**Kick-off: robot vacuum and mop with a self-emptying base**

Our retail partners want a household robot that vacuums and mops daily without attention. Its base charges it and takes its dust. We plan 60,000 sets a year.

**Robot**
- Passes under furniture 110 mm off the floor and between chair legs 380 mm apart.
- Crosses 20 mm door sills and never drives down stairs.
- Maps rooms up to 7 m across and works at night with the lights off.
- Vacuums 100 m² on one charge at full suction, rated 6,500 Pa.
- Mops 70 m² on one filling, at 3 ml/m².
- Is recharged within 8 hours.
- Main floor brush cleared of hair without tools.
- Sales wants an ultraviolet floor lamp. It must go out when the robot is lifted.
- One run of about an hour a day for three years.

**Base**
- At most 270 mm wide and 380 mm high. With the robot docked, the pair stands within 560 mm of the wall, mains plug included.
- A home makes about 60 ml of dust a day. The user attends to the base no more than every six weeks and never touches loose dust.
- 230 V, at most 850 W, through a detachable cord with an IEC 60320 C13 connector.

**Both**
- The set weighs at most 7.5 kg unpacked.
- IEC 60335-1 and 60335-2-2. It runs unattended, so whatever houses mains parts must resist ignition.

**Cost**
The shelf price is €399, which leaves €140 for material and labour. Tooling is written off over two years.

**Means**
We have a moulding hall, a toolroom and assembly lines. Within reach are firms for machining, electronics, die casting, springs, sheet metal, rubber, extrusion, foam converting, small motors, plating and printing.

Please come back with a layout, the main sums and an honest list of what still needs testing.

**Design reasoning**

**1. What the brief means in numbers**

- Mopping takes 70 × 3 = 210 ml of water. Six weeks of dust is 42 × 60 ml = 2.5 l.
- I allow 3.2 kg for the robot and 3.1 kg for the tower.
- I estimate the drag of brushes, carpet and wet cloth at 5 N. On wheels of 35 mm radius that is 5 × 0.035 / 2 = 0.09 N m each.
- The tower's blower can pull 15 kPa. Over a lid of about 330 cm² that is some 500 N, the largest load in the set.

**2. Seeing in the dark: a laser turret**

A camera under the deck would keep the robot 78 mm high, but it needs light. A bought lidar with 8 m of range raises the height to 96 mm, inside the 110 mm limit. It looks through a 6 mm slot between turret ring and cap. The cap stands on four 5 mm posts. Each hides about 9° from the laser and some more from the lens; the robot fills these gaps in as it turns.

**3. Tail first into the tower**

The nose needs a moving bumper with 4 mm of travel. Docking nose first would take the dust port and contacts through it. So the bin sits at the tail with its port facing rearward, and the robot backs in. From nose to tail come caster, battery, roller and bin. The tank lies under the bin, and the fan stands beside it.

Two concave cheeks stop and centre the tail. The charging plates are 18 mm wide and the tower's leaves 8 mm, so charging allows 5 mm of sideways error; the dust seal allows 3 mm. A 5 mm foam face on the nozzle is squeezed 1.6 mm against the bin.

**4. Wheels that follow a sill**

Fixed wheels would hang in the air once the belly, 11 mm up, rides on a 20 mm sill. Each wheel therefore sits on an arm pivoted 74 mm ahead of the axle. It swings 21° and drops 74 × sin 21° = 26.5 mm. To press a wheel down with 7 N, the spring, 30 mm above the pivot, must pull 7 × 74 / 30 = 17 N. The robot's weight, 31 N against 2 × 7 = 14 N, still holds the arms on their upper stops.

The gearcase is the arm. Three spur stages, 12:48, 12:45 and 12:48, give 60:1. At 4,900 rpm the wheel turns at 82 rpm, or 0.3 m/s.

| Axis | Needs | Has |
|---|---|---|
| Wheel | 0.09 N m | 0.2 rated, 0.6 peak |
| Roller | 0.05 N m at 1,190 rpm, about 7 W at the motor | 10 W motor, 9:1 |
| Side brush | 0.02 N m, 0.3 W | 1 W gearmotor |

At peak the last mesh carries 0.6 / 0.0192 = 31 N. With a form factor of 0.3 the acetal pinion sees 31 / (5 × 0.8 × 0.3) = 26 MPa, under half of acetal's yield strength of about 65 MPa. At rated torque it sees 9 MPa. Acetal runs against nylon in every mesh, on steel pins, and the output turns in a sintered bush. Brushless wheel motors would last longer, but the €140 decides for brushed 370 motors.

**5. Hair, dust and air**

The roller is 146 mm long and floats in a hinged frame. A snapped guard holds it in, so it comes out by hand. The caster wheel also snaps out. Air passes roller, bellows, bin, foam and HEPA filter, then the fan.

**6. Water**

The tank takes the flat space under the tail and holds about 255 ml. A small pump presses air into it, and water seeps through four 1.2 mm holes to the cloth. A water pump with nozzles would put more wet joints near the electronics.

**7. A bag above a blower**

The robot's 22 W fan sits behind the filter and can only draw dust in, so the tower has its own 800 W blower. A cyclone cup saves bags, but the user would tip out loose dust. A 3.2 l bag lasts 3200 / 60 = 53 days.

The bag must lift out at the top, so the 1 kg blower goes below it, where it also steadies the tower. The lid bears on the bag chamber's rim, so the pulls on lid and floor meet in the chamber's own wall. How far lid, floor and wall bend under the 500 N isn't shown and must be worked out before release. The blower breathes out through a foam filter to the side vents, past the mains parts.

**8. Processes at 60,000 a year**

- **Housings and mechanism parts:** injection moulding. A €15,000 mould costs about €0.13 a set over two years, far below machining. It asks for even walls of about 2 mm, 3 mm on the tower, and draft of 0.5° to 1°. Openings close on leaning faces of 3.2° where that saves a slide.
- **Materials:** ABS in general, and flame-retardant ABS and PP round the mains parts. Wheel gearcases are acetal, because the arm's pivot runs in them.
- **Flat parts:** the polycarbonate top plate, foam seals and filters are cut on steel-rule dies, which cost little. The bumper's infrared-clear band is cut flat and curved warm.
- **Others:** stamped and plated contacts, moulded rubber mounts and bellows, and a roller tube sawn from extrusion.

**9. Bought parts, supply and leads**

- We buy motors, fan, blower, lidar, pump, sensors, the battery (14.8 V, 5.2 Ah), the 24 V supply, the relay, the fused C14 inlet and a cord with an angled C13 plug.
- The main board lies over the battery with most of its plugs at the edge. Leads run over the modules, with slack at the arms and the roller frame.
- The lidar, key and receiver leads have their own plugs, so the upper shell comes off.
- The blower's relay closes only with a robot docked and a bag in place.

**10. Building it**

1. Close the gearboxes, fit the wheels and screw two switches into each hood. Pin the arm there half dropped, so that its post comes up between them.
2. Fit sensors, pump, contacts, switches, caster and brush motors to the chassis.
3. Drop in roller unit and wheel modules, then fan and duct.
4. Fit the bumper, then the main board, and plug in.
5. Slide in the bin, and close the upper shell with eight screws from below.
6. Add battery, door, brushes and tank.
7. Build the tower upward from its base: duct, fascia, power carrier, blower, lower shell. Plug in the last leads, lower the top with its bag chamber, and screw the chamber to the blower pot. Motor filter, bag and lid follow.

For service, bin, tank and bag come out by hand. The battery door has four screws, and a clear cover under the tower opens the dust duct.

**11. Check against the brief**

- **Under 110 mm:** met, 96 mm.
- **Between legs 380 mm apart:** met, 330 mm over the bumper and 342 mm over the brush tips.
- **20 mm sills:** to be tested. The nose ramp reaches 21 mm but rises at 56°, so a square sill needs a run-up, and the bumper's lower edge clears it by only 0.5 mm. On new floor, where stairs hold the robot to 0.2 m/s, the run-up has only (0.2 / 0.3)² = 44% of its energy, so the test must include that speed. At full drop the spring's lever shrinks to 24 mm, and the wheel presses less. Climbing a square edge takes up to 16 × 0.032 = 0.5 N m a wheel, close to the peak of 0.6. If the nose sticks, its ramp must be made flatter; if the wheels stall, they need stronger motors.
- **Stairs:** to be tested. The front sensors lead the caster wheel's axle by 24 mm against an estimated stop of 21 mm. None look rearward, and the lidar can't see a drop, so the controller lets the robot reverse only over floor that its sensors or wheels have crossed. On new floor and near known edges it slows the robot to 0.2 m/s, which cuts the stop to 21 × 0.2 / 0.3 = 14 mm at most. If the measured stop at full speed reaches 24 mm, that speed must fall.
- **Dark rooms of 7 m:** met by the lidar's 8 m rating.
- **100 m² a charge:** missed on the first run, to be tested on later ones. At about 43 W (fan 22, roller 10, the rest 11) the 77 Wh last 107 minutes. At 0.3 m/s, in lanes of 146 mm and at half efficiency, that covers about 140 m². The first run is all on new floor, at 0.2 m/s, and covers only 140 × 0.2 / 0.3 = 93 m², so it misses the 100 m² and must recharge to finish; later runs can reach them. This miss stays open: the pack must exceed 77 × 100 / 93 = 83 Wh, or the buyer must agree to a first run in two parts.
- **6,500 Pa:** met as the fan's rating. Suction at the floor is to be tested.
- **70 m² mopped:** met for volume, 255 ml against 210. The flow is to be tested.
- **Recharge in 8 hours:** 5.2 Ah at 1 A takes 5.2 hours plus the taper. To be tested.
- **Hair:** met for the roller. Each side brush needs a screwdriver.
- **Ultraviolet lamp:** met when a wheel is lifted off the floor, to be tested when only the nose is. The switch that stops the drives trips after a drop of about 25 mm, and in a smaller lift it would leave the lamp on. So each arm also holds a second switch pressed at its upper stop. A travel of 0.65 mm frees it, which is 0.65 × 74 / 30 = 1.6 mm at the wheel. The controller puts the lamp out as soon as one is freed or a cliff sensor loses the floor, even if sills then interrupt it. With only the nose up, the cliff sensors must do it alone; if they fail, the caster needs a switch too. The lamp's effect at driving speed is unproven, and its dose has to be worked out before sales claims any.
- **Three years:** to be tested over 3 × 365 = 1,095 hours, mainly motor brushes, gears and battery. The battery takes 1,095 × 43 / 77, about 610 full charges, which its maker must confirm.
- **Tower 270 × 380 mm:** met, 242 × 334 mm.
- **560 mm from the wall:** met with the angled plug on the cord that we pack, which has 56 mm of room and must be ordered to fit it; a straight one with its cable's bend may not fit. The docked pair is 518 mm deep from the brush tips to the lid's heel, and 504 mm to the face of the inlet. The open lid leans 41 mm behind its hinge, which also fits.
- **Six weeks, no loose dust:** met on bag volume, 53 days. After six weeks the bag is 2.5 / 3.2 = 78% full and the port begins at 71% of its height, so an open port could spill. We buy the bag with a flap that shuts the port; spilling as the bag is lifted out is still to be tested.
- **7.5 kg:** met, 6.3 kg estimated.
- **850 W:** not shown. By ratings it is 800 W plus about 35 W for the supply, but the blower's tolerance can use up the 15 W left. We must order the blower at 815 W at most, tolerance included.
- **C13 cord:** met by the C14 inlet.
- **IEC 60335 and ignition:** to be tested. The housings round the mains parts are V0 grades. The dust duct stands beside them, where plain ABS could feed a fire, so it is moulded in V0 ABS too, a slightly dearer resin.
- **€140:** not costed. Brushed motors, moulded gears, rule-die parts and an open-frame supply serve it, but only a priced parts list can show it, and that is still to be drawn up.

A second need is missed and stays open until the buyer answers: the cloth can't lift off carpet, so the user removes the tank there. That, with filling the tank and washing the cloth, misses daily mopping without attention. A lifting mop and a water station would strain the €140, so I ask the buyer: is this handwork acceptable? The tower has no plate under the robot. Its feet hold about 15 N, so while docking the controller holds the wheels to their rated torque, 2 × 0.2 / 0.035 = 11 N.

design.py (build123d, millimetres) builds the pieces and their assembly, and ends with product, the parts list, where each made piece names the folder of its shop programs. Its other words: bodies: what moves as one, the first standing still; joins: how the copies of a body hold; joints: a tree, each at 0 in the pose drawn; after: joints that move first; stops: copies that meet at the end of a range; couples: gears, screws, belts and cables; followers: pushed along until they touch; rolls: how it runs on the floor; springs: their two ends; cables: drawn only; order: each copy with the way it comes from, and how far; show: about six seconds of the product at work; along: threaded on before the wire is fixed; bends: pressed aside as the other moves; limbs: a latch, tab or flap that bends as part of its piece; yearly: how many are made in a year; spec: the ratings, loads, sizes and flows of such a product; turn: leaves its place by turning; drives: what moves each axis. Part 1 of 5:

FILE: design.py
"""Robot vacuum and mop with lidar, docked tail first at its self-emptying tower. The nose points to -y."""

import functools
import math

from build123d import *


# ---------------------------------------------------------------- moulding and fastening
WALL = 2
DRAFT = 1
LOW_DRAFT = 0.6  # tall walls, ribs and bosses
SHUT_DRAFT = 3.2  # edges along which cavity and core shut on each other
INSIDE_R, THIN_R, ROOT_R = 1, 0.8, 0.6  # inside corners between walls, between thin walls, and at the roots of ribs and bosses
GATE_ROOM = 0.5  # for the stub of a pin gate on a face that runs or seats
BIG_SCREW, BIG_PILOT, BIG_CLEAR, BIG_BOSS = 2.9, 2.3, 3.2, 6  # thread-forming screws
SMALL_SCREW, SMALL_PILOT, SMALL_CLEAR, SMALL_BOSS = 2.2, 1.7, 2.5, 5
MOTOR_SCREW, MOTOR_CLEAR = 2.5, 2.8
SWITCH_SCREW, SWITCH_PILOT, SWITCH_BOSS = 2, 1.55, 4.4
BOARD_T = 1.6
CUT = Mode.SUBTRACT


def both(*points):
    """The points, and then their twins on the left side."""
    return [*points, *((-x, *rest) for x, *rest in points)]


def polar(r, angle, about=(0, 0)):
    return about[0] + r * math.cos(math.radians(angle)), about[1] + r * math.sin(math.radians(angle))


# ---------------------------------------------------------------- robot: outside
RIB_R = 165  # over the bumper's rib
BODY_R = 163
SKIN_R = 160.6  # inside of shell and bumper at their lower edge
HEIGHT = 96
FLOOR_Z = 11  # ground clearance
FLOOR_TOP = FLOOR_Z + WALL
SEAM_Z = 25  # chassis to upper shell
SHOULDER_Z, CEILING_Z, DECK_Z, RIM_Z, TOP_Z = 73.5, 74, 76, 77, 78
PLATE_R, DECK_R = 151, 152.8
GRILLE_Y, GRILLE_Z, GRILLE_PITCH, GRILLE_HOLE = 21, 33, 6, 2.8
GRILLE_COLUMNS, GRILLE_ROWS = 9, 6
BUMPER_Z, BUMPER_TRAVEL, BUMPER_SWING, BUMPER_LIP_R, BUMPER_LIP_Z = 28, 4, 0.9, 157.2, 74.8
BUMPER_END = [(-7, 79), (5.2, 57), (5.8, 17)]  # y, z of its slanted end
BAND_Z0, BAND_Z1, BAND_R, BAND_T, BAND_CORNER = 39, 67, 161.6, 1, 4
BAND_END = [(-17, BAND_Z1), (-6, 55), (-9, BAND_Z0)]
LIDAR_AT = (0, -10)
TURRET_W, TURRET_RING_R, TURRET_RING_Z, TURRET_CAP_Z, CAP_DISC_T = 65, 36.5, 81, 87, 0.5
RING_GATE_R = TURRET_RING_R - 1
TURRET_POSTS = [polar(32.3, a, LIDAR_AT) for a in (45, 135, 225, 315)]
KEYS_Y, KEY_PANEL_L, KEY_PANEL_W, KEY_PITCH, KEY_D = -91, 50, 16, 15, 9
KEYS = [(k * KEY_PITCH, 0) for k in (-1, 0, 1)]

# ---------------------------------------------------------------- robot: chassis layout
FLAT_R, NOSE_R, TAIL_R = 141, 148, 162
RAMP_Z = 21  # the nose rides up a step of 20
STEP_Y = 45  # behind it the floor rises over the tank
TANK_BAY_X, RAIL_X, RAIL_Y, CATCH_Y = 129, 125.4, (60, 84), (48.8, 52.8)
BAY_X = 65.1  # half width of the bin's bay
SHELL_SCREWS, SHELL_BOSS_Z = both((72, -77), (143, 18), (78, 37), (78, 120)), 64
BATTERY_X, BATTERY_Y, BATTERY_TOP, DOOR_X = 38.5, (-102, -33), 51, 50
DOOR_SCREWS = both((45.5, -95), (45.5, -40))
SOCKET_AT, SOCKET_EARS, SOCKET_PITCH, SOCKET_EAR_Z = (-12.5, -38), both((10, 0)), 3.96, BATTERY_TOP + 6.2
BOARD_AT, BOARD_HOLES = (0, -88, 58), both((34, -10), (34, 30))
BOARD_SCREWS = [(x, BOARD_AT[1] + y) for x, y in BOARD_HOLES]
KEY_BOARD_Z, KEY_BOARD_HOLES, KEY_SWITCH_H = 68, both((29, 0)), 2.5
UV_AT, UV_Z, UV_HOLES = both((24, 36)), 19, both((13, 0))
FRONT_CLIFFS, FRONT_CLIFF_Z = both((24, -144)), RAMP_Z + WALL  # they lead the caster's tread by 24; a stop from 0.3 m/s takes 21
SIDE_CLIFFS = both((122, -53))
LUGS, LUG_Z, LUG_POST = both((51, -132), (141, -28)), 26, 5.6
SWING_SLIDE = LUGS[0][0] * math.radians(BUMPER_SWING)  # a side hit swings the bumper about its far front post
BUMPER_SCREWS = both(*[polar(154.4, angle) for angle in (-70.7, -10.5)])
BUMPER_SPRING_X, BUMPER_SPRING_Y, BUMPER_SPRING_Z, BUMPER_SPRING_L = 38, -151, 33, 14
SWITCH_T, SWITCH_HOLES, SWITCH_PLUNGER_X = 5.8, both((3.25, 0)), -1.5
SWITCH_FREE, SWITCH_PUSH, SWITCH_STROKE = 7.2, 1.45, 2.1  # it trips at 0.8, so 0.65 is left each way
BUMPER_SWITCH_Z, FINGER_X, FINGER_Y = 24, 36, -116  # at rest the bumper's fingers hold both switches pressed; 0.65 of travel frees one
BUMPER_SWITCHES = [(x - SWITCH_PLUNGER_X, y - SWITCH_FREE + SWITCH_PUSH) for x, y in both((FINGER_X, FINGER_Y))]
EYE_Z = 46  # seat of the front obstacle sensor
CONTACT_ANGLE, CONTACT_R, CONTACT_BOSS_R, CONTACT_Z, CONTACT_W, CONTACT_T = 29, 162.7, 153.5, 46, 18, 0.5  # the plates stand proud of the shell
CONTACT_TAIL, CONTACT_DROP, CONTACT_CORNER = 3.5, 18, 6.5
SPEAKER_AT, PUMP_AT, PUMP_Z, AIR_AT = (-108, 70), (-80, 80), 32, (-97, 101)
PUMP_EARS, PUMP_OUTLET, PUMP_TOP, NIPPLE_D = [(0, -26), (-14.5, 13)], (0, 8), PUMP_Z + 14, 3.6
FAN_AT, FAN_R, FAN_Z, FAN_EAR_Z, FAN_TOP = (100, 78), 31, 27, 32, 58
FAN_EARS = [polar(35, a) for a in (115, 225, -50)]
FAN_DUCT_EARS = [polar(26.5, a) for a in (55, -55)]
AIR_Y, AIR_Z, FAN_DUCT_TOP = (60, 96), 60, 71  # the bin's outlet

# ---------------------------------------------------------------- wheel modules
WHEEL_X, WHEEL_D, WHEEL_W, HUB_D, TREADS = 120, 70, 18, 60, 24
AXLE_Z = WHEEL_D / 2
SPOKE_RING = (5, 6.4)
CASE_X, CASE_DEPTH, CASE_R = 92, 16, 22.5  # inboard face of the gearcase; its frame: x rearward, y up, z outboard
WHEEL_STAGES = [(0.5, 12, 48), (0.6, 12, 45), (0.8, 12, 48)]  # module, pinion, wheel: 60:1
SHIFT = 0.35
WHEEL_CENTRES = [m * (a + b) / 2 for m, a, b in WHEEL_STAGES]
WHEEL_MOTOR_S, FIRST_S, SECOND_S = (-sum(WHEEL_CENTRES[k:]) for k in range(3))
WHEEL_RATIO = math.prod(b / a for _, a, b in WHEEL_STAGES)
MESH_Z = [(2.6, 5.6), (6.2, 9.7), (10.3, 15.3)]
GEAR_PIN, GEAR_BORE, PIN_SLOT, COVER_CLEAR = 2, 2.2, 0.25, 2.7
SHAFT_D, SHAFT_FLATS, SHAFT_SHOULDER, SHAFT_END = 7.8, 6, 24.4, 31
GEAR_Z, THRUST_D = (MESH_Z[0][0], MESH_Z[2][1] + 0.2), 4.4  # the cluster gears run between bosses, which keep their gates clear
CASE_EARS = [polar(24.3, 45), polar(24.3, -45), (-48, 16.8)]
PIVOT_S, PIVOT_PIN, DROP = -74, 3, 21
SPRING_POST, SPRING_X, SPRING_ANCHOR_Y, SPRING_OD, POST_D, POST_L = (-66, 30), 97.8, 36.3, 7, 4, 21
SPRING_Y, SPRING_Z = SPRING_POST[0] + POST_D / 2 + 0.1, AXLE_Z + SPRING_POST[1]
POST_DROPPED = polar(math.dist(SPRING_POST, (PIVOT_S, 0)), math.degrees(math.atan2(SPRING_POST[1], SPRING_POST[0] - PIVOT_S)) - DROP, (PIVOT_S, AXLE_Z))
LIFT_SWITCH = (108, POST_DROPPED[0] + POST_D / 2 + SWITCH_FREE - SWITCH_PUSH, POST_DROPPED[1] - SWITCH_T / 2)
ARM_SWITCH = (108, SPRING_POST[0] - POST_D / 2 - SWITCH_FREE + SWITCH_PUSH, SPRING_Z - SWITCH_T / 2)  # the raised arm holds it pressed; a drop of 1.6 at the wheel frees it
HOOD_Z, HOOD_TOP, HOOD_WALL = 22, 73.3, 1.8
HOOD_X, HOOD_Y = (90.7, 115.3, 131.5), (-80, -42, 37)
PIVOT_BOSS = (HOOD_X[0] - CASE_X + 0.4, HOOD_X[1] - CASE_X - 0.4)
HOOD_SCREWS = [(84.5, -77), (138, -10), (108, 42)]
WHEEL_MOTOR_D, WHEEL_MOTOR_L, WHEEL_MOTOR_SCREWS = 24.4, 30.8, [(0, 8.5), (0, -8.5)]

# ---------------------------------------------------------------- caster and side brushes
CASTER_Y, CASTER_TRAIL, CASTER_D, CASTER_W, CASTER_CUP_D = -126, 6, 18, 12, 35
CASTER_CUP_Z, CASTER_SEAT_Z, CASTER_SLEEVE_Z, STEM_D = 22.5, 25, 37, 4
CASTER_PLAY = GATE_ROOM  # each side of the wheel
CASTER_AXLE_D, CASTER_AXLE_L, CASTER_THROAT = 3, 18, 2.5
BRUSH_AT, BRUSH_R, BRUSH_MOTOR_Z, BRUSH_SQUARE = (97, -97), 74, 21, 5  # the tips pass the bumper's side by 6
BRUSH_MOTOR_X, BRUSH_EARS = -16, [(-31, 8), (-31, -8)]  # the motor stands inboard of its output
BRUSH_HUB_TOP = FLOOR_Z - GATE_ROOM - 0.1
BRUSH_TURN = 130  # one arm points inward

# ---------------------------------------------------------------- roller unit
ROLLER_Z, ROLLER_D, ROLLER_X, ROLLER_TUBE_D, SLEEVE_D, ROLLER_TWIST = 20, 40, (-79, 67), 20, 23, 32
CHAMBER_R, FRAME_X, FLANGE_Y = 21, (-86, 74), 28.5
FRAME_PIVOT_Y, FRAME_FLOAT, FRAME_SINK, TRUNNION_X, TRUNNION_D = 38, 7.5, 1.5, 50, 4
CURB_Z = ROLLER_Z - (FRAME_PIVOT_Y + FLANGE_Y) * math.sin(math.radians(FRAME_SINK))
FRAME_STOP_Z = ROLLER_Z + FRAME_PIVOT_Y * math.sin(math.radians(FRAME_FLOAT)) + CHAMBER_R + WALL
GUARD_Z, GUARD_Y, GUARD_HOOKS, GUARD_CATCH_Z = 3, 25.5, (-62, 60), ROLLER_Z + WALL + 0.7
SPOUT_X, SPOUT_Z, SPOUT_START, SPOUT_END = 36, (29, 46), 2, 28
MOUTH_Y = STEP_Y - 2.4  # front of the mouth plate
ROLLER_STAGES = [(0.7, 14, 41), (0.7, 13, 40)]  # 9:1
ROLLER_CENTRES = [m * (a + b) / 2 for m, a, b in ROLLER_STAGES]
ROLLER_MOTOR_S, IDLER_S = -sum(ROLLER_CENTRES), -ROLLER_CENTRES[1]
ROLLER_RATIO = math.prod(b / a for _, a, b in ROLLER_STAGES)
DRIVE_LEAN, DRIVE_DEPTH, DRIVE_SQUARE, DRIVE_CORNER = 48, 10, 9, 1.2
DRIVE_BUSH, DRIVE_BOSS, DRIVE_STUB, DRIVE_FACE = (12, 16), 19.6, 4.4, 6.1  # bore and outside of the bush
IDLER_BOSS, IDLER_SEAT, ROLLER_SHAFT_END, WHEEL_SHAFT_END = 3.4, 0.8, 8.6, 7.5
DRIVE_MOUNTS, DRIVE_EARS = [(-17, 21.5), (-27, -20)], [(-6, 18.8), (-40, -16)]
ROLLER_MOTOR_SCREWS = [(0, 8), (0, -8)]
CAP_D, ROLLER_PIN, LIP_T, BRISTLE_ANGLE, ROW_TURNS = 12, 4, 2, -ROLLER_TWIST / 2, (0, 90, 180, 270)
BRISTLE_W, BACKING_W, BACKING_R = 2.4, 3.4, 13

# ---------------------------------------------------------------- bin and tank
BIN_X, BIN_Y, BIN_RIM, BIN_TOP, BIN_WALL = 64, (46.6, 143), 69, 70.4, 1.8
BIN_CATCH_X, BIN_CATCH_Z, BIN_GASKET_T, LOOP_BEND = 40, 59.5, 2, 5
BIN_HINGE, BIN_HINGE_R, BIN_LUG_X, BIN_PIN, BIN_PIN_L, BIN_LID_OPEN = (43.8, BIN_RIM), 2.5, (49, 55), 2, 11, 180
HORN_Y, HORN_Z = 36, (63, 2 * BIN_RIM - BIN_TOP - WALL)  # the open lid lies on two horns
BIN_OUT = 220
TRAY_Y, TRAY_Z = (54, 102), 46
PORT_W, PORT_H, PORT_Z, LAND_Y, LAND_TOP = 35, 18, 37, 161, 49
FLAP_T, FLAP_ROOT, FLAP_OPEN = 1.5, 4.5, 75
LATCH_TRAVEL, LATCH_SEAT_Z, LATCH_FOOT_Z, LATCH_CAP_Z = 3, 48.2, 54.2, 60.4
LATCH_SPRINGS, LATCH_X, GRIP_X = both((14.6, 150.2)), 19.4, 11.3
TANK_R, TANK_X, TANK_Y, TANK_Z, TANK_TOP = 150, 125, 47.4, 5, 20.6
SKID_ANGLE, MOP_Y = 30, 58.8
CLOTH_T, PLUG_AT, AIR_SEAL_Z = 3, (60, 95), TANK_TOP + 0.4
LID_X, TONGUE_T, TONGUE_ROOT_Y, TONGUE_BEND = TANK_BAY_X - 0.6, 2.4, 64, 4.5
MOP_PEGS, SEEP_HOLES = both((90, 68), (35, 125)), both((25, 70), (70, 85))
PEG_D, PEG_SLOT, PEG_CLEAR = 4, 0.5, 4.8
LIDAR_Z, LIDAR_EARS, LIDAR_MOTOR_X, BELT_Z, BELT_D, BELT_R, PULLEY_R = 64, both((28, 28), (28, -28)), -46, 70, 1.5, 26.5, 4

# ---------------------------------------------------------------- tower: outside; its shells are built about its own axis
TOWER_Y, TOWER_W, TOWER_D, TOWER_H = 236, 242, 192, 334
FRONT_BOW, SIDE_BOW, CORNER_R = 520, 420, 50
TOWER_WALL, TOWER_DRAFT = 3, 0.55
BASE_Z, WAIST_Z, TOWER_SEAM_Z, LID_Z = 3, 118, 161, 326
SET_BACK = 7  # of the pillars behind the waist band
RECESS_X, RECESS_Z, RECESS_BACK = 98, 113, 190
APRON_X, APRON_R, APRON_Z, APRON_BEVEL, BEACON_X, BEACON_Y = 80, 172, 77, 3, 38, 176
FLUTES, FLUTE_PITCH, FLUTE_DEPTH, FLUTE_R, FLUTE_Z, FLUTE_FADE = 7, 21.5, 0.4, 180, (166, 314), 16
VENT_SLOTS, VENT_PITCH, VENT_W, VENT_ROWS = 12, 5.6, 2.6, [(68, 79), (80.5, 91.5), (93, 104)]
LIGHT_Z, LIGHT_W, LIGHT_H = 176, 3, 9
NOTCH_TOP, NOTCH_BOTTOM, NOTCH_DEPTH = 56, 36, 9
LID_INSET = (LID_Z - TOWER_SEAM_Z) * math.tan(math.radians(TOWER_DRAFT))

# ---------------------------------------------------------------- tower: inside
BASE_TOP = BASE_Z + 2.5
HINGE_Y, HINGE_R, KNUCKLE_X, LUG_X, LID_OPEN, LID_GASKET_T = 98.5, 3.5, 25, 40, 100, 6
HEEL_L, LUG_ROOT_Y, LUG_FOOT_Z = 12, 91.5, 318
LID_UNDER, CHAMBER_SEAT_Z, CHAMBER_RIM_Z, CHAMBER_Z, CHAMBER_WALL = LID_Z + 3.4, LID_Z - 3, LID_Z - 0.7, 164, 3
TUB_R = 3  # round the bag chamber's floor
LID_GROOVE_Z, MAGNET_X, MAGNET_INSET, MAGNET = LID_UNDER + 1.7, 46, 6.7, (15, 3, 4)
BASE_SCREWS, FEET = both((108.5, -28), (102, 59)), both((70, -68), (70, 72))
POT_AT, POT_Z, POT_FLOOR, POT_TOP, POT_R = (34, 26), 25.5, 28.5, 154.5, 58
POT_LEADS, GROMMET_HOLE = [*both((44, 0)), (0, 39)], 7
EXHAUST_Y, EXHAUST_Z, EXHAUST_SEAT_X, EXHAUST_FILTER_T = (-23.5, 38.5), (65, 107), 105.4, 12
POT_FEET = [polar(40, a, POT_AT) for a in (30, 150, 270)]
POT_BOSSES = [polar(63, a, POT_AT) for a in (35, 145, 225, 315)]
BLOWER_Z, BLOWER_TOP, BLOWER_R, EARTH_TAB = 36, 156, 52, (0, 36)
RISER_X, RISER_Y, RISER_TOP = (-88, -55), 21, 277
HOLDER_Z, HOLDER_TOP, HOLDER_X, COLLAR_X = 268, 312, -53.4, -51.7
BAG_Z, BAG_PORT_Z, BAG_TOP, BAG_PUSH = 175, 291, 319, 1.9  # 1.4 of it is left with the collar against its rails' lips
BAG_SWITCH = (COLLAR_X - SWITCH_FREE + BAG_PUSH, 14.5, HOLDER_TOP)  # its plunger rides beside the collar's port
BAG_LEAD = (-72, -30)
DUCT_Z, DUCT_MOUTH = PORT_Z - PORT_H / 2, 177 - TOWER_Y
DUCT_PLAN = [(26, DUCT_MOUTH), (26, -42), (-50, 2), (-50, 26), (-94, 26), (-94, -22), (-30, DUCT_MOUTH)]
DUCT_FEET, DUCT_COVER_SCREWS = [(30.3, -48), (-98.3, -8), (-45.7, 16)], [(-13.1, -14.8), (-58, -47.6), (-98, 16)]
NOZZLE_Y, NOZZLE_SEAL_T = LAND_Y + 3.4, 5
CHEEK_X, CHEEK_Y, CHEEK_Z, CHEEK_R = (66, 97.2), 138, 50, BODY_R + 1
FASCIA_FEET, FASCIA_FOOT_Z, FLANGE_X = both((88, 198)), CHEEK_Z, 103.5
LEAF_Z, LEAF_W, LEAF_T, LEAF_SLOT = 12.5, 8, 0.4, (75.6, 85, 24, 47.5)
LEAF_HEEL, LEAF_FOOT, LEAF_ARM, LEAF_TIP, LEAF_BENDS, LEAF_BEND_R = 4, 6, 27, 5, (75, 55), 2
LEAF_R = CONTACT_R + CONTACT_T + LEAF_FOOT + LEAF_ARM * math.cos(math.radians(LEAF_BENDS[0])) + LEAF_BEND_R + LEAF_T  # its crown lies on the robot's plate
CARRIER_X, CARRIER_Y, CARRIER_Z, CARRIER_FEET, POWER_Y = (-106.5, -25.5), (31, 33.5), (14, 106), [(-90, 42), (-42, 42)], 39.5
SUPPLY_AT, SUPPLY_HOLES = (-66, 46), both((34.95, 22.25), (34.95, -22.25))  # x, z
RELAY_AT, RELAY_HOLES, FUSE_AT = (-79, 91), both((22.25, 10.25), (22.25, -10.25)), (-39, 81)
HOMING_Y, HOMING_Z, HOMING_HOLES = 186, 94, both((30, 0))
BEAM_X, BEAM_SLIT, BEAM_W, BEAM_H, BAFFLE_T = 14, 2, 11, 8, 1.5
INLET_X, INLET_Z, INLET_CUT, INLET_PINS = -38, 96, (27.5, 32), [(7, 3), (-7, 3), (0, 7)]  # live, neutral, earth
UNDOCK = 300


# ---------------------------------------------------------------- sketches and features that the pieces share
def on(x, y=0, z=0, turn=0):
    return Location((x, y, z), (0, 0, turn))


def pad(x0, x1, y0, y1, r=0):
    with BuildSketch() as sketch:
        with Locations(((x0 + x1) / 2, (y0 + y1) / 2)):
            RectangleRounded(abs(x1 - x0), abs(y1 - y0), r) if r else Rectangle(abs(x1 - x0), abs(y1 - y0))
    return sketch.sketch


def pads(w, h, *at, r=0):
    with BuildSketch() as sketch:
        with Locations(*at):
            RectangleRounded(w, h, r) if r else Rectangle(w, h)
    return sketch.sketch


def discs(d, *at):
    with BuildSketch() as sketch:
        with Locations(*(at or [(0, 0)])):
            Circle(d / 2)
    return sketch.sketch


def outline(*points, r=0):
    clockwise = sum((b[0] - a[0]) * (b[1] + a[1]) for a, b in zip(points, points[1:] + points[:1])) > 0
    with BuildSketch() as sketch:
        Polygon(*(points[::-1] if clockwise else points), align=None)
        if r:
            fillet(sketch.vertices(), r)
    return sketch.sketch


def slot(a, b, w):
    with BuildSketch() as sketch:
        with Locations(((a[0] + b[0]) / 2, (a[1] + b[1]) / 2)):
            SlotCenterToCenter(math.dist(a, b), w, rotation=math.degrees(math.atan2(b[1] - a[1], b[0] - a[0])))
    return sketch.sketch


def chain(*circles):
    """The taut outline round circles (x, r) that stand in a row on the x axis, from right to left."""
    turns = [90 + math.degrees(math.asin((a[1] - b[1]) / (a[0] - b[0]))) for a, b in zip(circles, circles[1:])]
    on = lambda k, angle: polar(circles[k][1], angle, (circles[k][0], 0))
    with BuildSketch() as sketch:
        with BuildLine():
            ThreePointArc(on(0, -turns[0]), on(0, 0), on(0, turns[0]))
            ThreePointArc(on(-1, turns[-1]), on(-1, 180), on(-1, -turns[-1]))
            for side in (1, -1):
                for k, turn in enumerate(turns):
                    Line(on(k, side * turn), on(k + 1, side * turn))
                    if k:
                        ThreePointArc(on(k, side * turns[k - 1]), on(k, side * (turns[k - 1] + turn) / 2), on(k, side * turn))
        make_face()
    return sketch.sketch


def bowed(w, d, front_r, side_r, corner_r, inset=0, set_back=0):
    """A rounded oblong whose four sides are arcs."""
    with BuildSketch() as sketch:
        for k, (angle, reach, r) in enumerate(((90, d / 2, front_r), (-90, d / 2 - set_back, front_r), (0, w / 2, side_r), (180, w / 2, side_r))):
            add(on(*polar(reach - r, angle), 0, angle + 180) * discs(2 * (r - inset)), mode=Mode.INTERSECT if k else Mode.ADD)
        fillet(sketch.vertices(), corner_r - inset)
    return sketch.sketch


def teeth(module, count, shift=0, phase=0):
    """Involute teeth of 20 degrees, with 0.15 module of backlash to the pair. One tooth points along phase."""
    pressure, pitch = math.radians(20), module * count / 2
    base, tip, root = pitch * math.cos(pressure), pitch + module * (1 + shift), pitch - module * (1.25 - shift)
    involute = lambda a: math.tan(a) - a
    half = lambda r: math.degrees((math.pi / 2 + 2 * shift * math.tan(pressure) - 0.075) / count + involute(pressure) - involute(math.acos(min(base / r, 1))))
    edges = []
    for k in range(count):
        mid = phase + 360 * k / count
        flanks = [[polar(r, mid + side * half(r)) for r in (root, (root + tip) / 2, tip)] for side in (-1, 1)]
        edges += [Edge.make_three_point_arc(*flanks[0]), Edge.make_line(flanks[0][2], flanks[1][2]), Edge.make_three_point_arc(*flanks[1][::-1])]
        edges.append(Edge.make_line(flanks[1][0], polar(root, mid + 360 / count - half(root))))
    return Sketch([Face(Wire(edges))])


def drafted(sketch, start, end, angle=DRAFT, axis="Z", r=0):
    """The sketch, which lies at start along the axis, run to end; it narrows on the way by the draft angle, and r rounds that end.
    Along X the sketch's axes are y and z, along Y they are x and z."""
    plane, way = {"X": (Plane.YZ, 1), "Y": (Plane.XZ, -1), "Z": (Plane.XY, 1)}[axis]
    plane, solids = plane.offset(way * start), []
    run = plane.z_dir * way * (end - start)
    for face in sketch.faces():
        solid = Solid.extrude(plane * face, run)
        if angle:
            sides = [f for f in solid.faces() if abs(f.normal_at().dot(plane.z_dir)) < 0.5]
            solid = solid.draft(sides, Plane(plane.origin, z_dir=run), angle)
        if r:
            solid = solid.fillet(r, solid.edges().group_by(Axis(plane.origin, run))[-1])
        solids.append(solid)
    return solids[0] if len(solids) == 1 else Part(solids)


def pull(sketch, start, end, angle=DRAFT, axis="Z", mode=Mode.ADD, within=None, r=0):
    """A drafted extrusion, added to the piece that is being built or cut from it."""
    solids = drafted(sketch, start, end, angle, axis, r).solids()
    add([part for solid in solids for part in ((solid & within).solids() if within else [solid])], mode=mode)


def pierce(sketch, start, end, axis="Z"):
    pull(sketch, start, end, 0, axis, CUT)


def cored(d, spots, mouth, end, axis="Z"):
    """Holes that are formed by tapered pins; they have the diameter d a few millimetres in."""
    pull(discs(d + 0.06, *spots), mouth, end, 0.55, axis, CUT)


def lead_in(d, spots, mouth, way, axis="Z"):
    """A chamfer on holes of diameter d, which run from mouth in the way given."""
    pull(discs(d + 0.6, *spots), mouth, mouth + way * 0.6, 30, axis, CUT)


def inside_edges(shape, z=None):
    """The edges along which two faces meet in a sharp hollow: all of them, or those that lie at the height z."""
    normals, found = {}, ShapeList()
    for face in shape.faces():
        for edge in face.edges():
            if z is None or all(abs((edge @ u).Z - z) < 0.01 for u in (0, 0.5, 1)):
                normal = face.normal_at(edge @ 0.5)
                if normal.cross(normals.setdefault(edge, normal)).dot(edge % 0.5) < -0.5:
                    found.append(edge)
    return found


def turned(*profile, at=(0, 0), start=0, arc=360):
    """The profile (r, z) revolved about an upright axis."""
    return Pos(*at) * Rot(0, 0, start) * Solid.revolve(Plane.XZ * outline(*profile).face(), arc, Axis.Z)


def shifted(points, by):
    return [(x + by[0], y + by[1]) for x, y in points]


def switch_posts(spots, foot, seat):
    """Two posts from foot to seat, which a microswitch is screwed to."""
    pull(discs(SWITCH_BOSS, *spots), foot, seat, LOW_DRAFT)
    cored(SWITCH_PILOT, spots, seat, seat + math.copysign(5.5, foot - seat))


# ================================================================ robot: covers
def shell_outside(start=0, arc=360):
    return turned((0, SEAM_Z), (BODY_R, SEAM_Z), (BODY_R - 0.5, SHOULDER_Z), (160.5, RIM_Z), (158.5, RIM_Z), (157, DECK_Z), (0, DECK_Z), start=start, arc=arc)


def shell_room():
    return turned((0, SEAM_Z - 1), (SKIN_R, SEAM_Z - 1), (SKIN_R - 0.5, 72.5), (158.8, CEILING_Z), (0, CEILING_Z), start=-90)


def ahead_of(edge, gap=0, r=0):
    """All that lies ahead of an edge (y, z) on the robot's side."""
    return drafted(outline(*[(y + gap, z) for y, z in edge], (-200, edge[-1][1]), (-200, edge[0][1]), r=r), -200, 200, 0, "X")


def contact_place(side):
    return Rot(0, 0, -side * CONTACT_ANGLE)


def make_upper_shell():
    with BuildPart() as shell:
        add(shell_outside(start=-90))
        add(shell_room(), mode=CUT)
        add(ahead_of(BUMPER_END, BUMPER_TRAVEL + 0.2), mode=CUT)
        add(turned((0, CEILING_Z), (DECK_R - 0.05, CEILING_Z), (DECK_R, DECK_Z), (DECK_R - 0.05, TOP_Z - 0.4), (PLATE_R + 0.2, TOP_Z - 0.4), (PLATE_R + 0.2, DECK_Z), (0, DECK_Z), start=-90))
        add(turned((PLATE_R + 0.2, 68), (DECK_R - 0.2, 68), (DECK_R - 0.05, CEILING_Z), (PLATE_R, CEILING_Z), start=183, arc=174))  # skirt behind the bumper
        holes = [(GRILLE_Y + GRILLE_PITCH * (i + j % 2 / 2), GRILLE_Z + GRILLE_PITCH * j) for i in range(GRILLE_COLUMNS) for j in range(GRILLE_ROWS)]
        for side in (1, -1):
            pierce(discs(GRILLE_HOLE, *holes), side * 135, side * 170, "X")
            add(contact_place(side) * drafted(pad(-CONTACT_W / 2 - 0.4, CONTACT_W / 2 + 0.4, 155, 170), SEAM_Z - 1, 57, LOW_DRAFT), mode=CUT)  # charging contact and receiver
        pull(pad(-BAY_X, BAY_X, 140, 170), SEAM_Z - 1, 73, LOW_DRAFT, mode=CUT)  # the bin's opening
        # Bosses and ribs under the deck
        lidar, keys = shifted(LIDAR_EARS, LIDAR_AT), shifted(KEY_BOARD_HOLES, (0, KEYS_Y))
        pull(discs(BIG_BOSS + 0.3, *SHELL_SCREWS), CEILING_Z, SHELL_BOSS_Z)
        pull(discs(SMALL_BOSS, *lidar), CEILING_Z, LIDAR_Z + WALL)
        pull(discs(SMALL_BOSS, *keys), CEILING_Z, KEY_BOARD_Z + BOARD_T)
        pull(pad(-58, 58, MOUTH_Y - 1.6, MOUTH_Y - 0.2) + pad(-58, 58, STEP_Y - 0.2, STEP_Y + 1.2), CEILING_Z, 72.7)
        pull(pads(1.4, 88, *both((40, 94))), CEILING_Z, 72.7)
        pull(pads(1.8, 8, *both((65, 0))), CEILING_Z, FRAME_STOP_Z, LOW_DRAFT)  # upper stops of the roller frame
        cored(BIG_PILOT, SHELL_SCREWS, SHELL_BOSS_Z, CEILING_Z + 0.6)
        cored(SMALL_PILOT, lidar, LIDAR_Z + WALL, CEILING_Z + 0.6)
        cored(SMALL_PILOT, keys, KEY_BOARD_Z + BOARD_T, CEILING_Z + 1.2)
        pierce(discs(59, LIDAR_AT) + discs(SMALL_CLEAR, *TURRET_POSTS) + discs(KEY_D + 0.5, *shifted(KEYS, (0, KEYS_Y))), CEILING_Z, DECK_Z)
        pierce(pad(-10.4, 10.4, BIN_Y[1] - 0.2, BIN_Y[1] + 2.85), CEILING_Z, DECK_Z)  # the bin's latch drops in here, and slides in through the notch behind
        pierce(pad(-10.4, 10.4, 155, 170), 72, CEILING_Z)
        gates = [polar(RING_GATE_R, angle, LIDAR_AT) for angle in range(0, 360, 90)] + both((KEY_PITCH / 2, KEYS_Y))
        pull(discs(2.4, *gates), DECK_Z, DECK_Z - GATE_ROOM - 0.1, mode=CUT)  # dimples for the gates under turret ring and key panel
    return shell.part


def key_panel_outline(grow=0):
    reach = (KEY_PANEL_L - KEY_PANEL_W) / 2
    return slot((-reach, 0), (reach, 0), KEY_PANEL_W + 2 * grow)


def make_top_plate():
    with BuildPart() as plate:
        with BuildSketch():
            Circle(PLATE_R)
            with Locations(LIDAR_AT):
                Circle(TURRET_RING_R + 0.2, mode=CUT)
            with Locations((0, KEYS_Y)):
                add(key_panel_outline(0.2), mode=CUT)
        extrude(amount=TOP_Z - DECK_Z)
    return plate.part


def make_key_panel():
    with BuildPart() as panel:
        pull(key_panel_outline(), 0, TOP_Z - DECK_Z)
        pierce(discs(KEY_D + 0.5, *KEYS), 0, 3)
    return panel.part


def make_keypad():
    with BuildPart() as keypad:
        pull(pad(-24, 24, -8, 8, 3), -1.2, 0, 0)  # mat under the deck
        pull(discs(KEY_D, *KEYS), 0, TOP_Z - CEILING_Z + 0.2)
        fillet(keypad.edges().group_by(Axis.Z)[-1], 0.6)
        pull(discs(3, *KEYS), -1.2, KEY_BOARD_Z + BOARD_T + KEY_SWITCH_H + 0.3 - CEILING_Z)  # plungers, 0.3 clear of the switches
        pull(pad(-24, 24, -8, 8, 3) - pad(-22.5, 22.5, -6.5, 6.5, 1.5), -1.2, KEY_BOARD_Z + BOARD_T - CEILING_Z)
    return keypad.part


def turret_outline(inset=0):
    return bowed(TURRET_W, TURRET_W, 62, 62, 19, inset)


def make_turret_ring():
    posts = shifted(TURRET_POSTS, (-LIDAR_AT[0], -LIDAR_AT[1]))
    with BuildPart() as ring:
        add(turned((29.5, DECK_Z), (32, DECK_Z), (32.2, TURRET_RING_Z - 2), (34.3, TURRET_RING_Z - 2), (34.5, DECK_Z), (TURRET_RING_R, DECK_Z), (TURRET_RING_R - 0.1, TURRET_RING_Z), (29.6, TURRET_RING_Z)))
        fillet(ring.edges().group_by(Axis.Z)[-1].sort_by(SortBy.LENGTH)[-1], 1.8)
        pull(discs(SMALL_BOSS, *posts), DECK_Z, TURRET_CAP_Z, LOW_DRAFT)
        cored(SMALL_CLEAR, posts, TURRET_CAP_Z, DECK_Z)
    return ring.part


def make_turret_cap():
    posts, top = shifted(TURRET_POSTS, (-LIDAR_AT[0], -LIDAR_AT[1])), HEIGHT - CAP_DISC_T
    with BuildPart() as cap:
        pull(turret_outline(), TURRET_CAP_Z, HEIGHT)
        chamfer(cap.edges().group_by(Axis.Z)[-1], 0.7)
        pull(turret_outline(1.5), HEIGHT, top, mode=CUT)
        pull(turret_outline(1.8), TURRET_CAP_Z, top - 1.4, mode=CUT, r=INSIDE_R)
        pull(discs(SMALL_BOSS, *posts), top - 1.4, TURRET_CAP_Z)
        cored(SMALL_PILOT, posts, TURRET_CAP_Z, top - 1.2)
    return cap.part


def make_cap_disc():
    with BuildPart() as disc:
        extrude(turret_outline(1.7), CAP_DISC_T)
    return disc.part


def band_shape(grow, outer_r):
    edge = [(y + grow, z + grow * k) for (y, z), k in zip(BAND_END, (1, 0, -1))]
    ring = turned((BAND_R, 30), (outer_r, 30), (outer_r, 72), (BAND_R, 72), start=90)
    return ring & ahead_of(edge, r=BAND_CORNER + grow)


def bumper_room():
    return turned((0, BUMPER_Z), (SKIN_R - 0.1, BUMPER_Z), (SKIN_R - 0.6, 73), (158.8, BUMPER_LIP_Z), (0, BUMPER_LIP_Z), start=90)


def bumper_post_room(grow=0):
    """A cone under the lip: what stands inside it is open from above, and what stands outside from below."""
    return drafted(Rot(0, 0, 90) * discs(2 * (BUMPER_LIP_R + grow)), BUMPER_LIP_Z, BUMPER_Z, SHUT_DRAFT)


def make_bumper():
    with BuildPart() as bumper:
        add(turned((BUMPER_LIP_R, BUMPER_Z), (BODY_R, BUMPER_Z), (BODY_R - 0.5, SHOULDER_Z), (160.5, RIM_Z), (BUMPER_LIP_R, RIM_Z), start=90))
        add(bumper_room(), mode=CUT)
        add(ahead_of(BUMPER_END), mode=Mode.INTERSECT)
        add(turned((162, BUMPER_Z), (RIB_R, BUMPER_Z), (RIB_R - 0.1, 34), (162, 37.5), start=90) & ahead_of([(-34, 40), (-16, BUMPER_Z - 1)]))  # rub rib
        add(band_shape(0.2, BODY_R + 2), mode=CUT)
        pierce(pad(-17, 17, EYE_Z + 1, EYE_Z + 13, 2), -170, -155, "Y")  # the obstacle sensor looks through the band
        for x, y in BUMPER_SCREWS:  # bosses for the strip, on T-ribs that lean out to the lip
            place = Rot(0, 0, math.degrees(math.atan2(y, x)))
            web = place * drafted(pad(150, 170, -1, 1), RIM_Z, BUMPER_Z, 0.5) & bumper_room()
            flange = place * drafted(pad(150, 170, -2.8, 2.8), RIM_Z, BUMPER_Z, 0.5) & bumper_post_room(WALL)
            add((web + flange) - bumper_post_room())
        pull(discs(SMALL_BOSS - 0.4, *BUMPER_SCREWS), BUMPER_Z, BUMPER_Z + 7.4)
        cored(SMALL_PILOT, BUMPER_SCREWS, BUMPER_Z, BUMPER_Z + 6)
    return bumper.part


def make_bumper_band():
    with BuildPart() as band:
        add(band_shape(0, BAND_R + BAND_T))
    return band.part


def swing_window():
    """The room of a rear post in its lug, while the bumper slides back or swings either way."""
    (_, front), (x, y) = LUGS[:2]
    swing = math.radians(BUMPER_SWING)
    ends = [(x + way * swing * (y - front), y - SWING_SLIDE - way * swing * x) for way in (1, -1)]
    with BuildSketch() as window:
        add(outline((x, y), ends[0], (x, y - BUMPER_TRAVEL), ends[1]))
        offset(amount=LUG_POST / 2 + 0.1)
    return window.sketch


def make_bumper_strip():
    with BuildPart() as strip:
        add(turned((156.5, LUG_Z), (159, LUG_Z), (159.2, RAMP_Z - 0.5), (160.6, RAMP_Z - 0.5), (BODY_R - 0.4, 25.5), (BODY_R - 0.3, BUMPER_Z), (156.5, BUMPER_Z), start=178.2, arc=183.6))
        # Lugs that ride on the chassis posts, the switches' fingers and the springs' seats
        for side in (1, -1):
            (x, y), (u, v) = LUGS[:2]
            lugs = pad(side * (BUMPER_SPRING_X - 4), side * (x + 6), -160, BUMPER_SPRING_Y) + pad(side * (x - 6), side * (x + 6), -160, FINGER_Y + 5) + pad(side * (u - 5.9), side * 160, v - 10, v + 7.5)
            lugs += pad(side * (FINGER_X - 3), side * x, FINGER_Y, FINGER_Y + 5)
            pull(lugs & discs(2 * 159), LUG_Z, BUMPER_Z, 0)
            pull(pad(side * (BUMPER_SPRING_X - 4), side * (BUMPER_SPRING_X + 4), BUMPER_SPRING_Y - 1.8, BUMPER_SPRING_Y), BUMPER_Z, BUMPER_SPRING_Z + 4, LOW_DRAFT)
            pull(discs(4.4, (side * BUMPER_SPRING_X, BUMPER_SPRING_Z)), BUMPER_SPRING_Y - 0.5, BUMPER_SPRING_Y + 2.5, 0, "Y")
        for x, y in LUGS[::2]:
            pierce(slot((x, y - 0.2), (x, y - BUMPER_TRAVEL + 0.2), LUG_POST + 0.4), LUG_Z, BUMPER_Z)
        pierce(sides(swing_window()), LUG_Z, BUMPER_Z)
        pierce(discs(SMALL_CLEAR, *BUMPER_SCREWS), LUG_Z, BUMPER_Z)
    return strip.part


# ================================================================ robot: chassis
@functools.cache
def belly(inset=0, top=SEAM_Z):
    """The chassis as a solid: a dish whose rear half is wider, and rises over the tank."""
    z = FLOOR_Z + inset
    nose = turned((0, z), (FLAT_R - 0.55 * inset, z), (NOSE_R - 0.2 - 1.1 * inset, RAMP_Z + 0.25 * inset), (NOSE_R - 0.1 - 1.1 * inset, top), (0, top), start=90)
    tail = turned((0, z), (FLAT_R - 0.55 * inset, z), (TAIL_R - 0.3 - 1.6 * inset, 21.5 + 0.35 * inset), (TAIL_R - 1.6 * inset, top), (0, top), start=-90)
    tail &= drafted(pad(-170, 170, 10.4 + inset, 170), top, 0, LOW_DRAFT)
    bay = drafted(pad(-TANK_BAY_X - inset, TANK_BAY_X + inset, STEP_Y + WALL - inset, 180), FLOOR_Z - 1, SEAM_Z - WALL + inset)
    return (nose + tail) - bay.fillet(INSIDE_R + inset / 2, bay.edges().group_by(Axis.Z)[-1].sort_by(Axis.Y)[:1])


def hood_outline(grow=0, r=2):
    (x0, x1, x2), (y0, y1, y2) = HOOD_X, HOOD_Y
    return outline((x0 - grow, y0 - grow), (x1 + grow, y0 - grow), (x1 + grow, y1 - grow), (x2 + grow, y1 - grow), (x2 + grow, y2 + grow), (x0 - grow, y2 + grow), r=r)


def sides(sketch):
    """The sketch and its twin on the left side."""
    return sketch + sketch.mirror(Plane.YZ)


def rail_windows():
    """Over the tank's rails, and the notches that its catches drop into."""
    windows = pad(RAIL_X - 0.2, TANK_BAY_X - 0.1, RAIL_Y[0] - 0.1, RAIL_Y[1] + 0.1) + pad(TANK_BAY_X - 2, TANK_BAY_X + 3, *CATCH_Y)
    return drafted(sides(windows), TANK_TOP - 0.2, SEAM_Z, -SHUT_DRAFT).solids()

def make_chassis():
    dish, inside, well = (belly() - belly(WALL)).solid(), belly(1, 80), (0, CASTER_Y)
    hoods, brushes = both(*HOOD_SCREWS), both(*shifted(BRUSH_EARS, BRUSH_AT))
    uv, fan, pump = [p for at in UV_AT for p in shifted(UV_HOLES, at)], shifted(FAN_EARS, FAN_AT), shifted(PUMP_EARS, PUMP_AT)
    contacts, socket = both(polar(CONTACT_BOSS_R, 90 - CONTACT_ANGLE)), shifted(SOCKET_EARS, SOCKET_AT)
    with BuildPart() as chassis:
        add(dish)
        # Wall behind the bumper, and the lip that centres the shell
        for start, arc, top in ((223, 22, 67), (295, 22, 67), (265, 10, EYE_Z)):
            wall = turned((NOSE_R - 2.3, SEAM_Z), (NOSE_R - 0.1, SEAM_Z), (NOSE_R - 0.55, top), (NOSE_R - 1.85, top), start=start - 2, arc=arc + 4)
            add(wall & drafted(outline((0, 0), polar(170, start), polar(170, start + arc)), SEAM_Z, top))
        for start in (20, 124):
            add(turned((158.8, SEAM_Z), (SKIN_R - 0.2, SEAM_Z), (SKIN_R - 0.4, SEAM_Z + 2.5), (159, SEAM_Z + 2.5), start=start, arc=36))
        # Curbs for the wheel hoods and the roller frame
        pull(sides(hood_outline(HOOD_WALL + 0.3, 3)), FLOOR_Z + 1, HOOD_Z, within=inside)
        pull(pad(-89, 89, -FLANGE_Y - 0.5, FLANGE_Y), FLOOR_TOP, CURB_Z)
        fillet(inside_edges(chassis.part, FLOOR_TOP).filter_by(GeomType.LINE), INSIDE_R)
        # Battery well with the recess of its door, and the caster's well and sleeve
        pull(pad(-DOOR_X - 2.3, DOOR_X + 2.3, BATTERY_Y[0] - WALL, BATTERY_Y[1] + WALL, 4), FLOOR_TOP, FLOOR_TOP + WALL)
        pull(pad(-BATTERY_X - WALL, BATTERY_X + WALL, BATTERY_Y[0] - WALL + 0.1, BATTERY_Y[1] + WALL - 0.1, 4), FLOOR_TOP + WALL, BATTERY_TOP + WALL, LOW_DRAFT)
        pull(discs(CASTER_CUP_D + 6.4, well), FLOOR_Z + 1, CASTER_SEAT_Z + WALL, within=inside)
        fillet(inside_edges(chassis.part, FLOOR_TOP).filter_by_position(Axis.X, -DOOR_X, DOOR_X), ROOT_R)
        fillet(inside_edges(chassis.part, FLOOR_TOP + WALL).filter_by(Axis.Y), ROOT_R)
        add(dish.fillet(2 * INSIDE_R, inside_edges(dish, FLOOR_TOP).filter_by(GeomType.CIRCLE)))  # the foot of the nose's ramp
        fillet(inside_edges(chassis.part).filter_by_position(Axis.Y, *RAIL_Y).filter_by(GeomType.HYPERBOLA), ROOT_R)  # where the tail's ramp meets the tank's bay
        pull(discs(8.4, well), CASTER_SEAT_Z + WALL, CASTER_SLEEVE_Z)
        # The roller frame's trunnion posts
        pull(sides(pad(TRUNNION_X, TRUNNION_X + 3, FRAME_PIVOT_Y - 5, STEP_Y + 0.6)), FLOOR_TOP, ROLLER_Z + 2.2)
        # The bin's bay: side walls, guide rails and the grooves of the mouth plate
        pull(sides(pad(BAY_X, BAY_X + 2.4, MOUTH_Y - 3, 144)), SEAM_Z - 1, CEILING_Z - 0.2, LOW_DRAFT)
        fillet(inside_edges(chassis.part, SEAM_Z).filter_by(Axis.Y).group_by(lambda edge: round(abs(edge.center().X)))[-1], INSIDE_R)
        pull(sides(pad(BAY_X - 2.6, BAY_X + 2.5, MOUTH_Y - 3.1, STEP_Y + 0.6)), FLOOR_TOP, ROLLER_Z + 2.2, LOW_DRAFT)
        pull(sides(pad(BAY_X - 0.1, BAY_X + 2.45, MOUTH_Y - 3.05, STEP_Y + 0.6)), ROLLER_Z + 2.2, SEAM_Z - 1, LOW_DRAFT)
        pull(sides(pad(BAY_X - 2.5, BAY_X + 1, MOUTH_Y - 2, MOUTH_Y - 0.2)), ROLLER_Z + 2.2, 42, LOW_DRAFT)
        pull(sides(pad(BIN_X - 0.25, BAY_X + 1, BIN_Y[0] + 2, BIN_Y[1] - 3)), SEAM_Z, SEAM_Z + 2.8)
        pull(pad(60, 70, AIR_Y[0] - 2.6, AIR_Y[1] + 2.6), CEILING_Z, AIR_Z - WALL, mode=CUT)
        # Bosses and posts
        pull(discs(10.8, *SHELL_SCREWS), FLOOR_Z + 1, SHELL_BOSS_Z, LOW_DRAFT, within=inside)
        pull(discs(BIG_BOSS + 0.3, *hoods) + pads(4.6, 8, *both(HOOD_SCREWS[2])), FLOOR_Z + 1, HOOD_Z, within=inside)
        pull(discs(LUG_POST + 0.5, *LUGS), FLOOR_Z + 1, LUG_Z, LOW_DRAFT, within=inside)
        pull(pads(10, 1.5, *LUGS) + pads(1.5, 13, *LUGS), FLOOR_Z + 1, LUG_Z, LOW_DRAFT, within=inside)  # the bumper's lugs slide on these ribs
        pull(discs(SMALL_BOSS, *brushes), FLOOR_TOP, BRUSH_MOTOR_Z)
        pull(discs(18, *both(BRUSH_AT)), FLOOR_Z + 1, BRUSH_MOTOR_Z, within=inside)
        fillet((inside_edges(chassis.part) & chassis.edges(Select.NEW)).filter_by_position(Axis.Z, FLOOR_TOP, BRUSH_MOTOR_Z - 1), ROOT_R)
        pull(discs(SMALL_BOSS, *uv), FLOOR_TOP, UV_Z)
        pull(discs(SMALL_BOSS, *DOOR_SCREWS), FLOOR_TOP + WALL, FLOOR_TOP + 6.5)
        pull(discs(SMALL_BOSS, *BOARD_SCREWS), BATTERY_TOP + WALL, BOARD_AT[2])
        pull(discs(SMALL_BOSS, *socket), BATTERY_TOP + WALL, SOCKET_EAR_Z)
        pull(discs(SMALL_BOSS, *fan), SEAM_Z, FAN_EAR_Z)
        pull(discs(SMALL_BOSS, *pump), SEAM_Z, PUMP_Z)
        pull(discs(SMALL_BOSS + 0.4, *contacts), SEAM_Z, CONTACT_Z, LOW_DRAFT)
        fillet(inside_edges(chassis.part).filter_by(lambda edge: edge.is_closed), ROOT_R)
        pull(discs(LUG_POST, *LUGS), LUG_Z, BUMPER_Z + 0.2, 0)
        pull(discs(NIPPLE_D + 0.2, AIR_AT), SEAM_Z, SEAM_Z + 7)  # nipple for the pump's hose
        pull(discs(31.4, SPEAKER_AT) - discs(28.3, SPEAKER_AT), SEAM_Z, SEAM_Z + 3)
        for at in BUMPER_SWITCHES:
            switch_posts(shifted(SWITCH_HOLES, at), FLOOR_TOP, BUMPER_SWITCH_Z)
        for side in (1, -1):
            add(contact_place(side) * drafted(pad(-CONTACT_W / 2, CONTACT_W / 2, CONTACT_R - 2.2, CONTACT_R), SEAM_Z, CONTACT_Z - 0.7, LOW_DRAFT))
            seat = BUMPER_SPRING_Y + BUMPER_SPRING_L
            channel = pad(side * (BUMPER_SPRING_X - 5), side * (BUMPER_SPRING_X + 5), seat - 4, seat + 1.8) - pad(side * (BUMPER_SPRING_X - 3.1), side * (BUMPER_SPRING_X + 3.1), seat - 5, seat - 0.2)
            pull(channel, FLOOR_Z + 1, BUMPER_SPRING_Z + 4, LOW_DRAFT, within=inside)
            pull(pad(side * RAIL_X, side * (TANK_BAY_X + 0.5), *RAIL_Y), TANK_TOP - 2.3, TANK_TOP - 0.2, 0)  # the tank's rails
        pull(pad(-21, 21, -136.3, -134), FLOOR_TOP, EYE_Z + 4, LOW_DRAFT)  # cradle of the obstacle sensor
        fillet(inside_edges(chassis.part, CASTER_SEAT_Z + WALL).filter_by(Axis.X), ROOT_R)
        pull(pad(-18.2, 18.2, -138, -132), EYE_Z + 4, EYE_Z, mode=CUT)
        # Pods of the front cliff sensors; they stand out of the nose above its ramp
        pull(pads(20, 12, *FRONT_CLIFFS, r=2), FLOOR_Z + 1, SEAM_Z, within=inside)
        add(drafted(pads(20, 12, *FRONT_CLIFFS, r=2), SEAM_Z, RAMP_Z + 0.1) - inside)
        # Openings
        pull(pad(-BATTERY_X, BATTERY_X, *BATTERY_Y, 2), FLOOR_TOP, BATTERY_TOP, LOW_DRAFT, mode=CUT, r=INSIDE_R)
        pierce(pad(-DOOR_X - 0.3, DOOR_X + 0.3, BATTERY_Y[0] - 0.1, BATTERY_Y[1] + 0.1, 2), FLOOR_Z, FLOOR_TOP)
        pierce(pads(13.4, 7.4, SOCKET_AT, r=0.7), BATTERY_TOP, BATTERY_TOP + WALL)
        pull(discs(CASTER_CUP_D + 2.6, well), FLOOR_Z - 1, CASTER_SEAT_Z, mode=CUT, r=INSIDE_R)
        pierce(discs(STEM_D + 0.2, well), CASTER_SEAT_Z, CASTER_SLEEVE_Z)
        pull(sides(hood_outline(0.2)), HOOD_Z, FLOOR_Z - 1, LOW_DRAFT, mode=CUT)
        pull(sides(pad(87, 93, WHEEL_MOTOR_S - 12, WHEEL_MOTOR_S + 10)), HOOD_Z + 1, 16.4, mode=CUT)
        pull(pad(-88.4, 88.4, -GUARD_Y - 1.2, GUARD_Y + 1.2, 1), ROLLER_Z, FLOOR_Z - 1, LOW_DRAFT, mode=CUT)
        for side in (1, -1):
            pierce(slot((FRAME_PIVOT_Y, ROLLER_Z), (FRAME_PIVOT_Y, ROLLER_Z + 9), TRUNNION_D + 0.3), side * (TRUNNION_X - 1), side * (TRUNNION_X + 4), "X")
        add(rail_windows(), mode=CUT)
        pull(discs(7.6, *SHELL_SCREWS), FLOOR_Z - 1, SHELL_BOSS_Z - WALL, LOW_DRAFT, mode=CUT)
        pierce(discs(BIG_CLEAR, *SHELL_SCREWS), SHELL_BOSS_Z - WALL, SHELL_BOSS_Z)
        pierce(pads(5.4, 12.4, *SIDE_CLIFFS) + pads(17.2, 7.2, *UV_AT), FLOOR_Z, FLOOR_TOP)
        pull(discs(11.5, *both(BRUSH_AT)), FLOOR_Z - 1, BRUSH_MOTOR_Z, mode=CUT)
        pull(pads(16.3, 8.3, *FRONT_CLIFFS), SEAM_Z, FRONT_CLIFF_Z, mode=CUT)
        pull(pads(13.7, 6.7, *FRONT_CLIFFS), FLOOR_Z - 1, FRONT_CLIFF_Z, 3, mode=CUT)
        cored(BIG_PILOT, hoods, HOOD_Z, FLOOR_TOP - 0.4)
        cored(BIG_PILOT, LUGS, BUMPER_Z + 0.2, BUMPER_Z - 8.6)
        for spots, top, floor in ((brushes, BRUSH_MOTOR_Z, FLOOR_TOP), (uv, UV_Z, FLOOR_TOP), (fan + pump, FAN_EAR_Z, SEAM_Z), (BOARD_SCREWS, BOARD_AT[2], BATTERY_TOP + 1.4), (contacts, CONTACT_Z, CONTACT_Z - 8)):
            cored(SMALL_PILOT, spots, top, floor - 0.4)
        pull(discs(2.6, *contacts), SEAM_Z - WALL, CONTACT_Z - 10, LOW_DRAFT, mode=CUT)
        cored(SMALL_PILOT, DOOR_SCREWS, FLOOR_TOP + 6.5, FLOOR_TOP)
        cored(SMALL_PILOT, socket, SOCKET_EAR_Z, BATTERY_TOP + 1.1)  # blind, so that no point faces the cells
        cored(1.7, [AIR_AT], SEAM_Z + 7, SEAM_Z - WALL)
    return chassis.part


def make_battery_door():
    with BuildPart() as door:
        pull(pad(-DOOR_X, DOOR_X, BATTERY_Y[0] + 0.2, BATTERY_Y[1] - 0.2, 2), FLOOR_TOP, FLOOR_Z)
        pierce(discs(SMALL_CLEAR, *DOOR_SCREWS), FLOOR_Z, FLOOR_TOP)
    return door.part


def make_battery_pad():
    with BuildPart() as foam:
        extrude(pad(-30, 30, -18, 18, 3), 1.5)
    return foam.part


def make_robot_contact():
    """Its origin is the screw's axis on the underside of the leg; the face looks to +y."""
    reach, r = CONTACT_R - CONTACT_BOSS_R, CONTACT_T
    with BuildPart() as contact:
        with BuildSketch(Plane.YZ):
            Polygon((-CONTACT_TAIL, 0), (reach, 0), (reach, -CONTACT_DROP), (reach + CONTACT_T, -CONTACT_DROP), (reach + CONTACT_T, CONTACT_T), (-CONTACT_TAIL, CONTACT_T), align=None)
        extrude(amount=CONTACT_W / 2, both=True)
        for y, z, radius in ((reach, 0, r), (reach + CONTACT_T, CONTACT_T, r + CONTACT_T)):
            fillet(contact.edges().filter_by(Axis.X).sort_by_distance((0, y, z))[0], radius)
        chamfer(contact.edges().filter_by(Axis.Z).group_by(Axis.Y)[0], CONTACT_CORNER)
        pierce(discs(SMALL_CLEAR), 0, CONTACT_T)
    return contact.part


# ================================================================ wheel modules
def left(make, about=Plane.XY):
    with BuildPart() as twin:
        add(make().mirror(about))
    return twin.part


def hood_body(grow, top, r=0):
    return drafted(hood_outline(grow, 2 + grow / 2), HOOD_Z, top, LOW_DRAFT, r=r)


def hood_lead_notch():
    return drafted(pad(86, 95, -46, -37), HOOD_TOP, 68.6, SHUT_DRAFT)


def hood_motor_notch():
    flanks = [(-12.6, 0), (-14.2, -6), (-14.7, HOOD_Z - 1 - AXLE_Z), (13.5, HOOD_Z - 1 - AXLE_Z), (12.7, 0)]
    return Pos(WHEEL_MOTOR_S, AXLE_Z) * (discs(WHEEL_MOTOR_D + 1) + outline(*flanks))


def hood_spring_slots():
    """The spring's hook goes round the bar between them, and can't walk off it."""
    return drafted(pads(2.9, 5.4, *shifted(both((2.8, 0)), (SPRING_X, HOOD_Y[2] + 0.6))), HOOD_TOP, SPRING_Z - 1.5, SHUT_DRAFT)


def make_right_wheel_hood():
    ceiling = HOOD_TOP - HOOD_WALL + 0.2
    with BuildPart() as hood:
        add(hood_body(HOOD_WALL, HOOD_TOP))
        pull(discs(BIG_BOSS, *HOOD_SCREWS) + pad(84.5, 91, -80, -74) + pad(131, 138, -13, -7) + pad(105, 111, 37, 42), HOOD_Z, HOOD_Z + WALL, 0)
        add(hood_body(0, ceiling, INSIDE_R), mode=CUT)
        add(hood_spring_slots(), mode=CUT)
        pull(pad(107.5, 109.7, -5, 5), ceiling, AXLE_Z + CASE_R, LOW_DRAFT)  # upper stop
        pull(pad(HOOD_X[0] - 0.5, 94, POST_DROPPED[0] + 3.9, POST_DROPPED[0] + 6), ceiling, POST_DROPPED[1] - 2, LOW_DRAFT)  # lower stop
        for at in (LIFT_SWITCH, ARM_SWITCH):  # the arm switch's screw holes run out through the top
            switch_posts(shifted(SWITCH_HOLES, at), ceiling, at[2] + SWITCH_T)
        pierce(hood_motor_notch(), HOOD_X[0] - 2, HOOD_X[0] + 1, "X")
        add(hood_lead_notch(), mode=CUT)
        pierce(discs(PIVOT_PIN - 0.04, (PIVOT_S, AXLE_Z)), HOOD_X[0] - 3, HOOD_X[1] + 3, "X")
        lead_in(PIVOT_PIN, [(PIVOT_S, AXLE_Z)], HOOD_X[1] + HOOD_WALL - 0.1, -1, "X")
        pierce(discs(BIG_CLEAR, *HOOD_SCREWS), HOOD_Z, HOOD_Z + WALL)
    return hood.part


def make_left_wheel_hood():
    return left(make_right_wheel_hood, Plane.YZ)
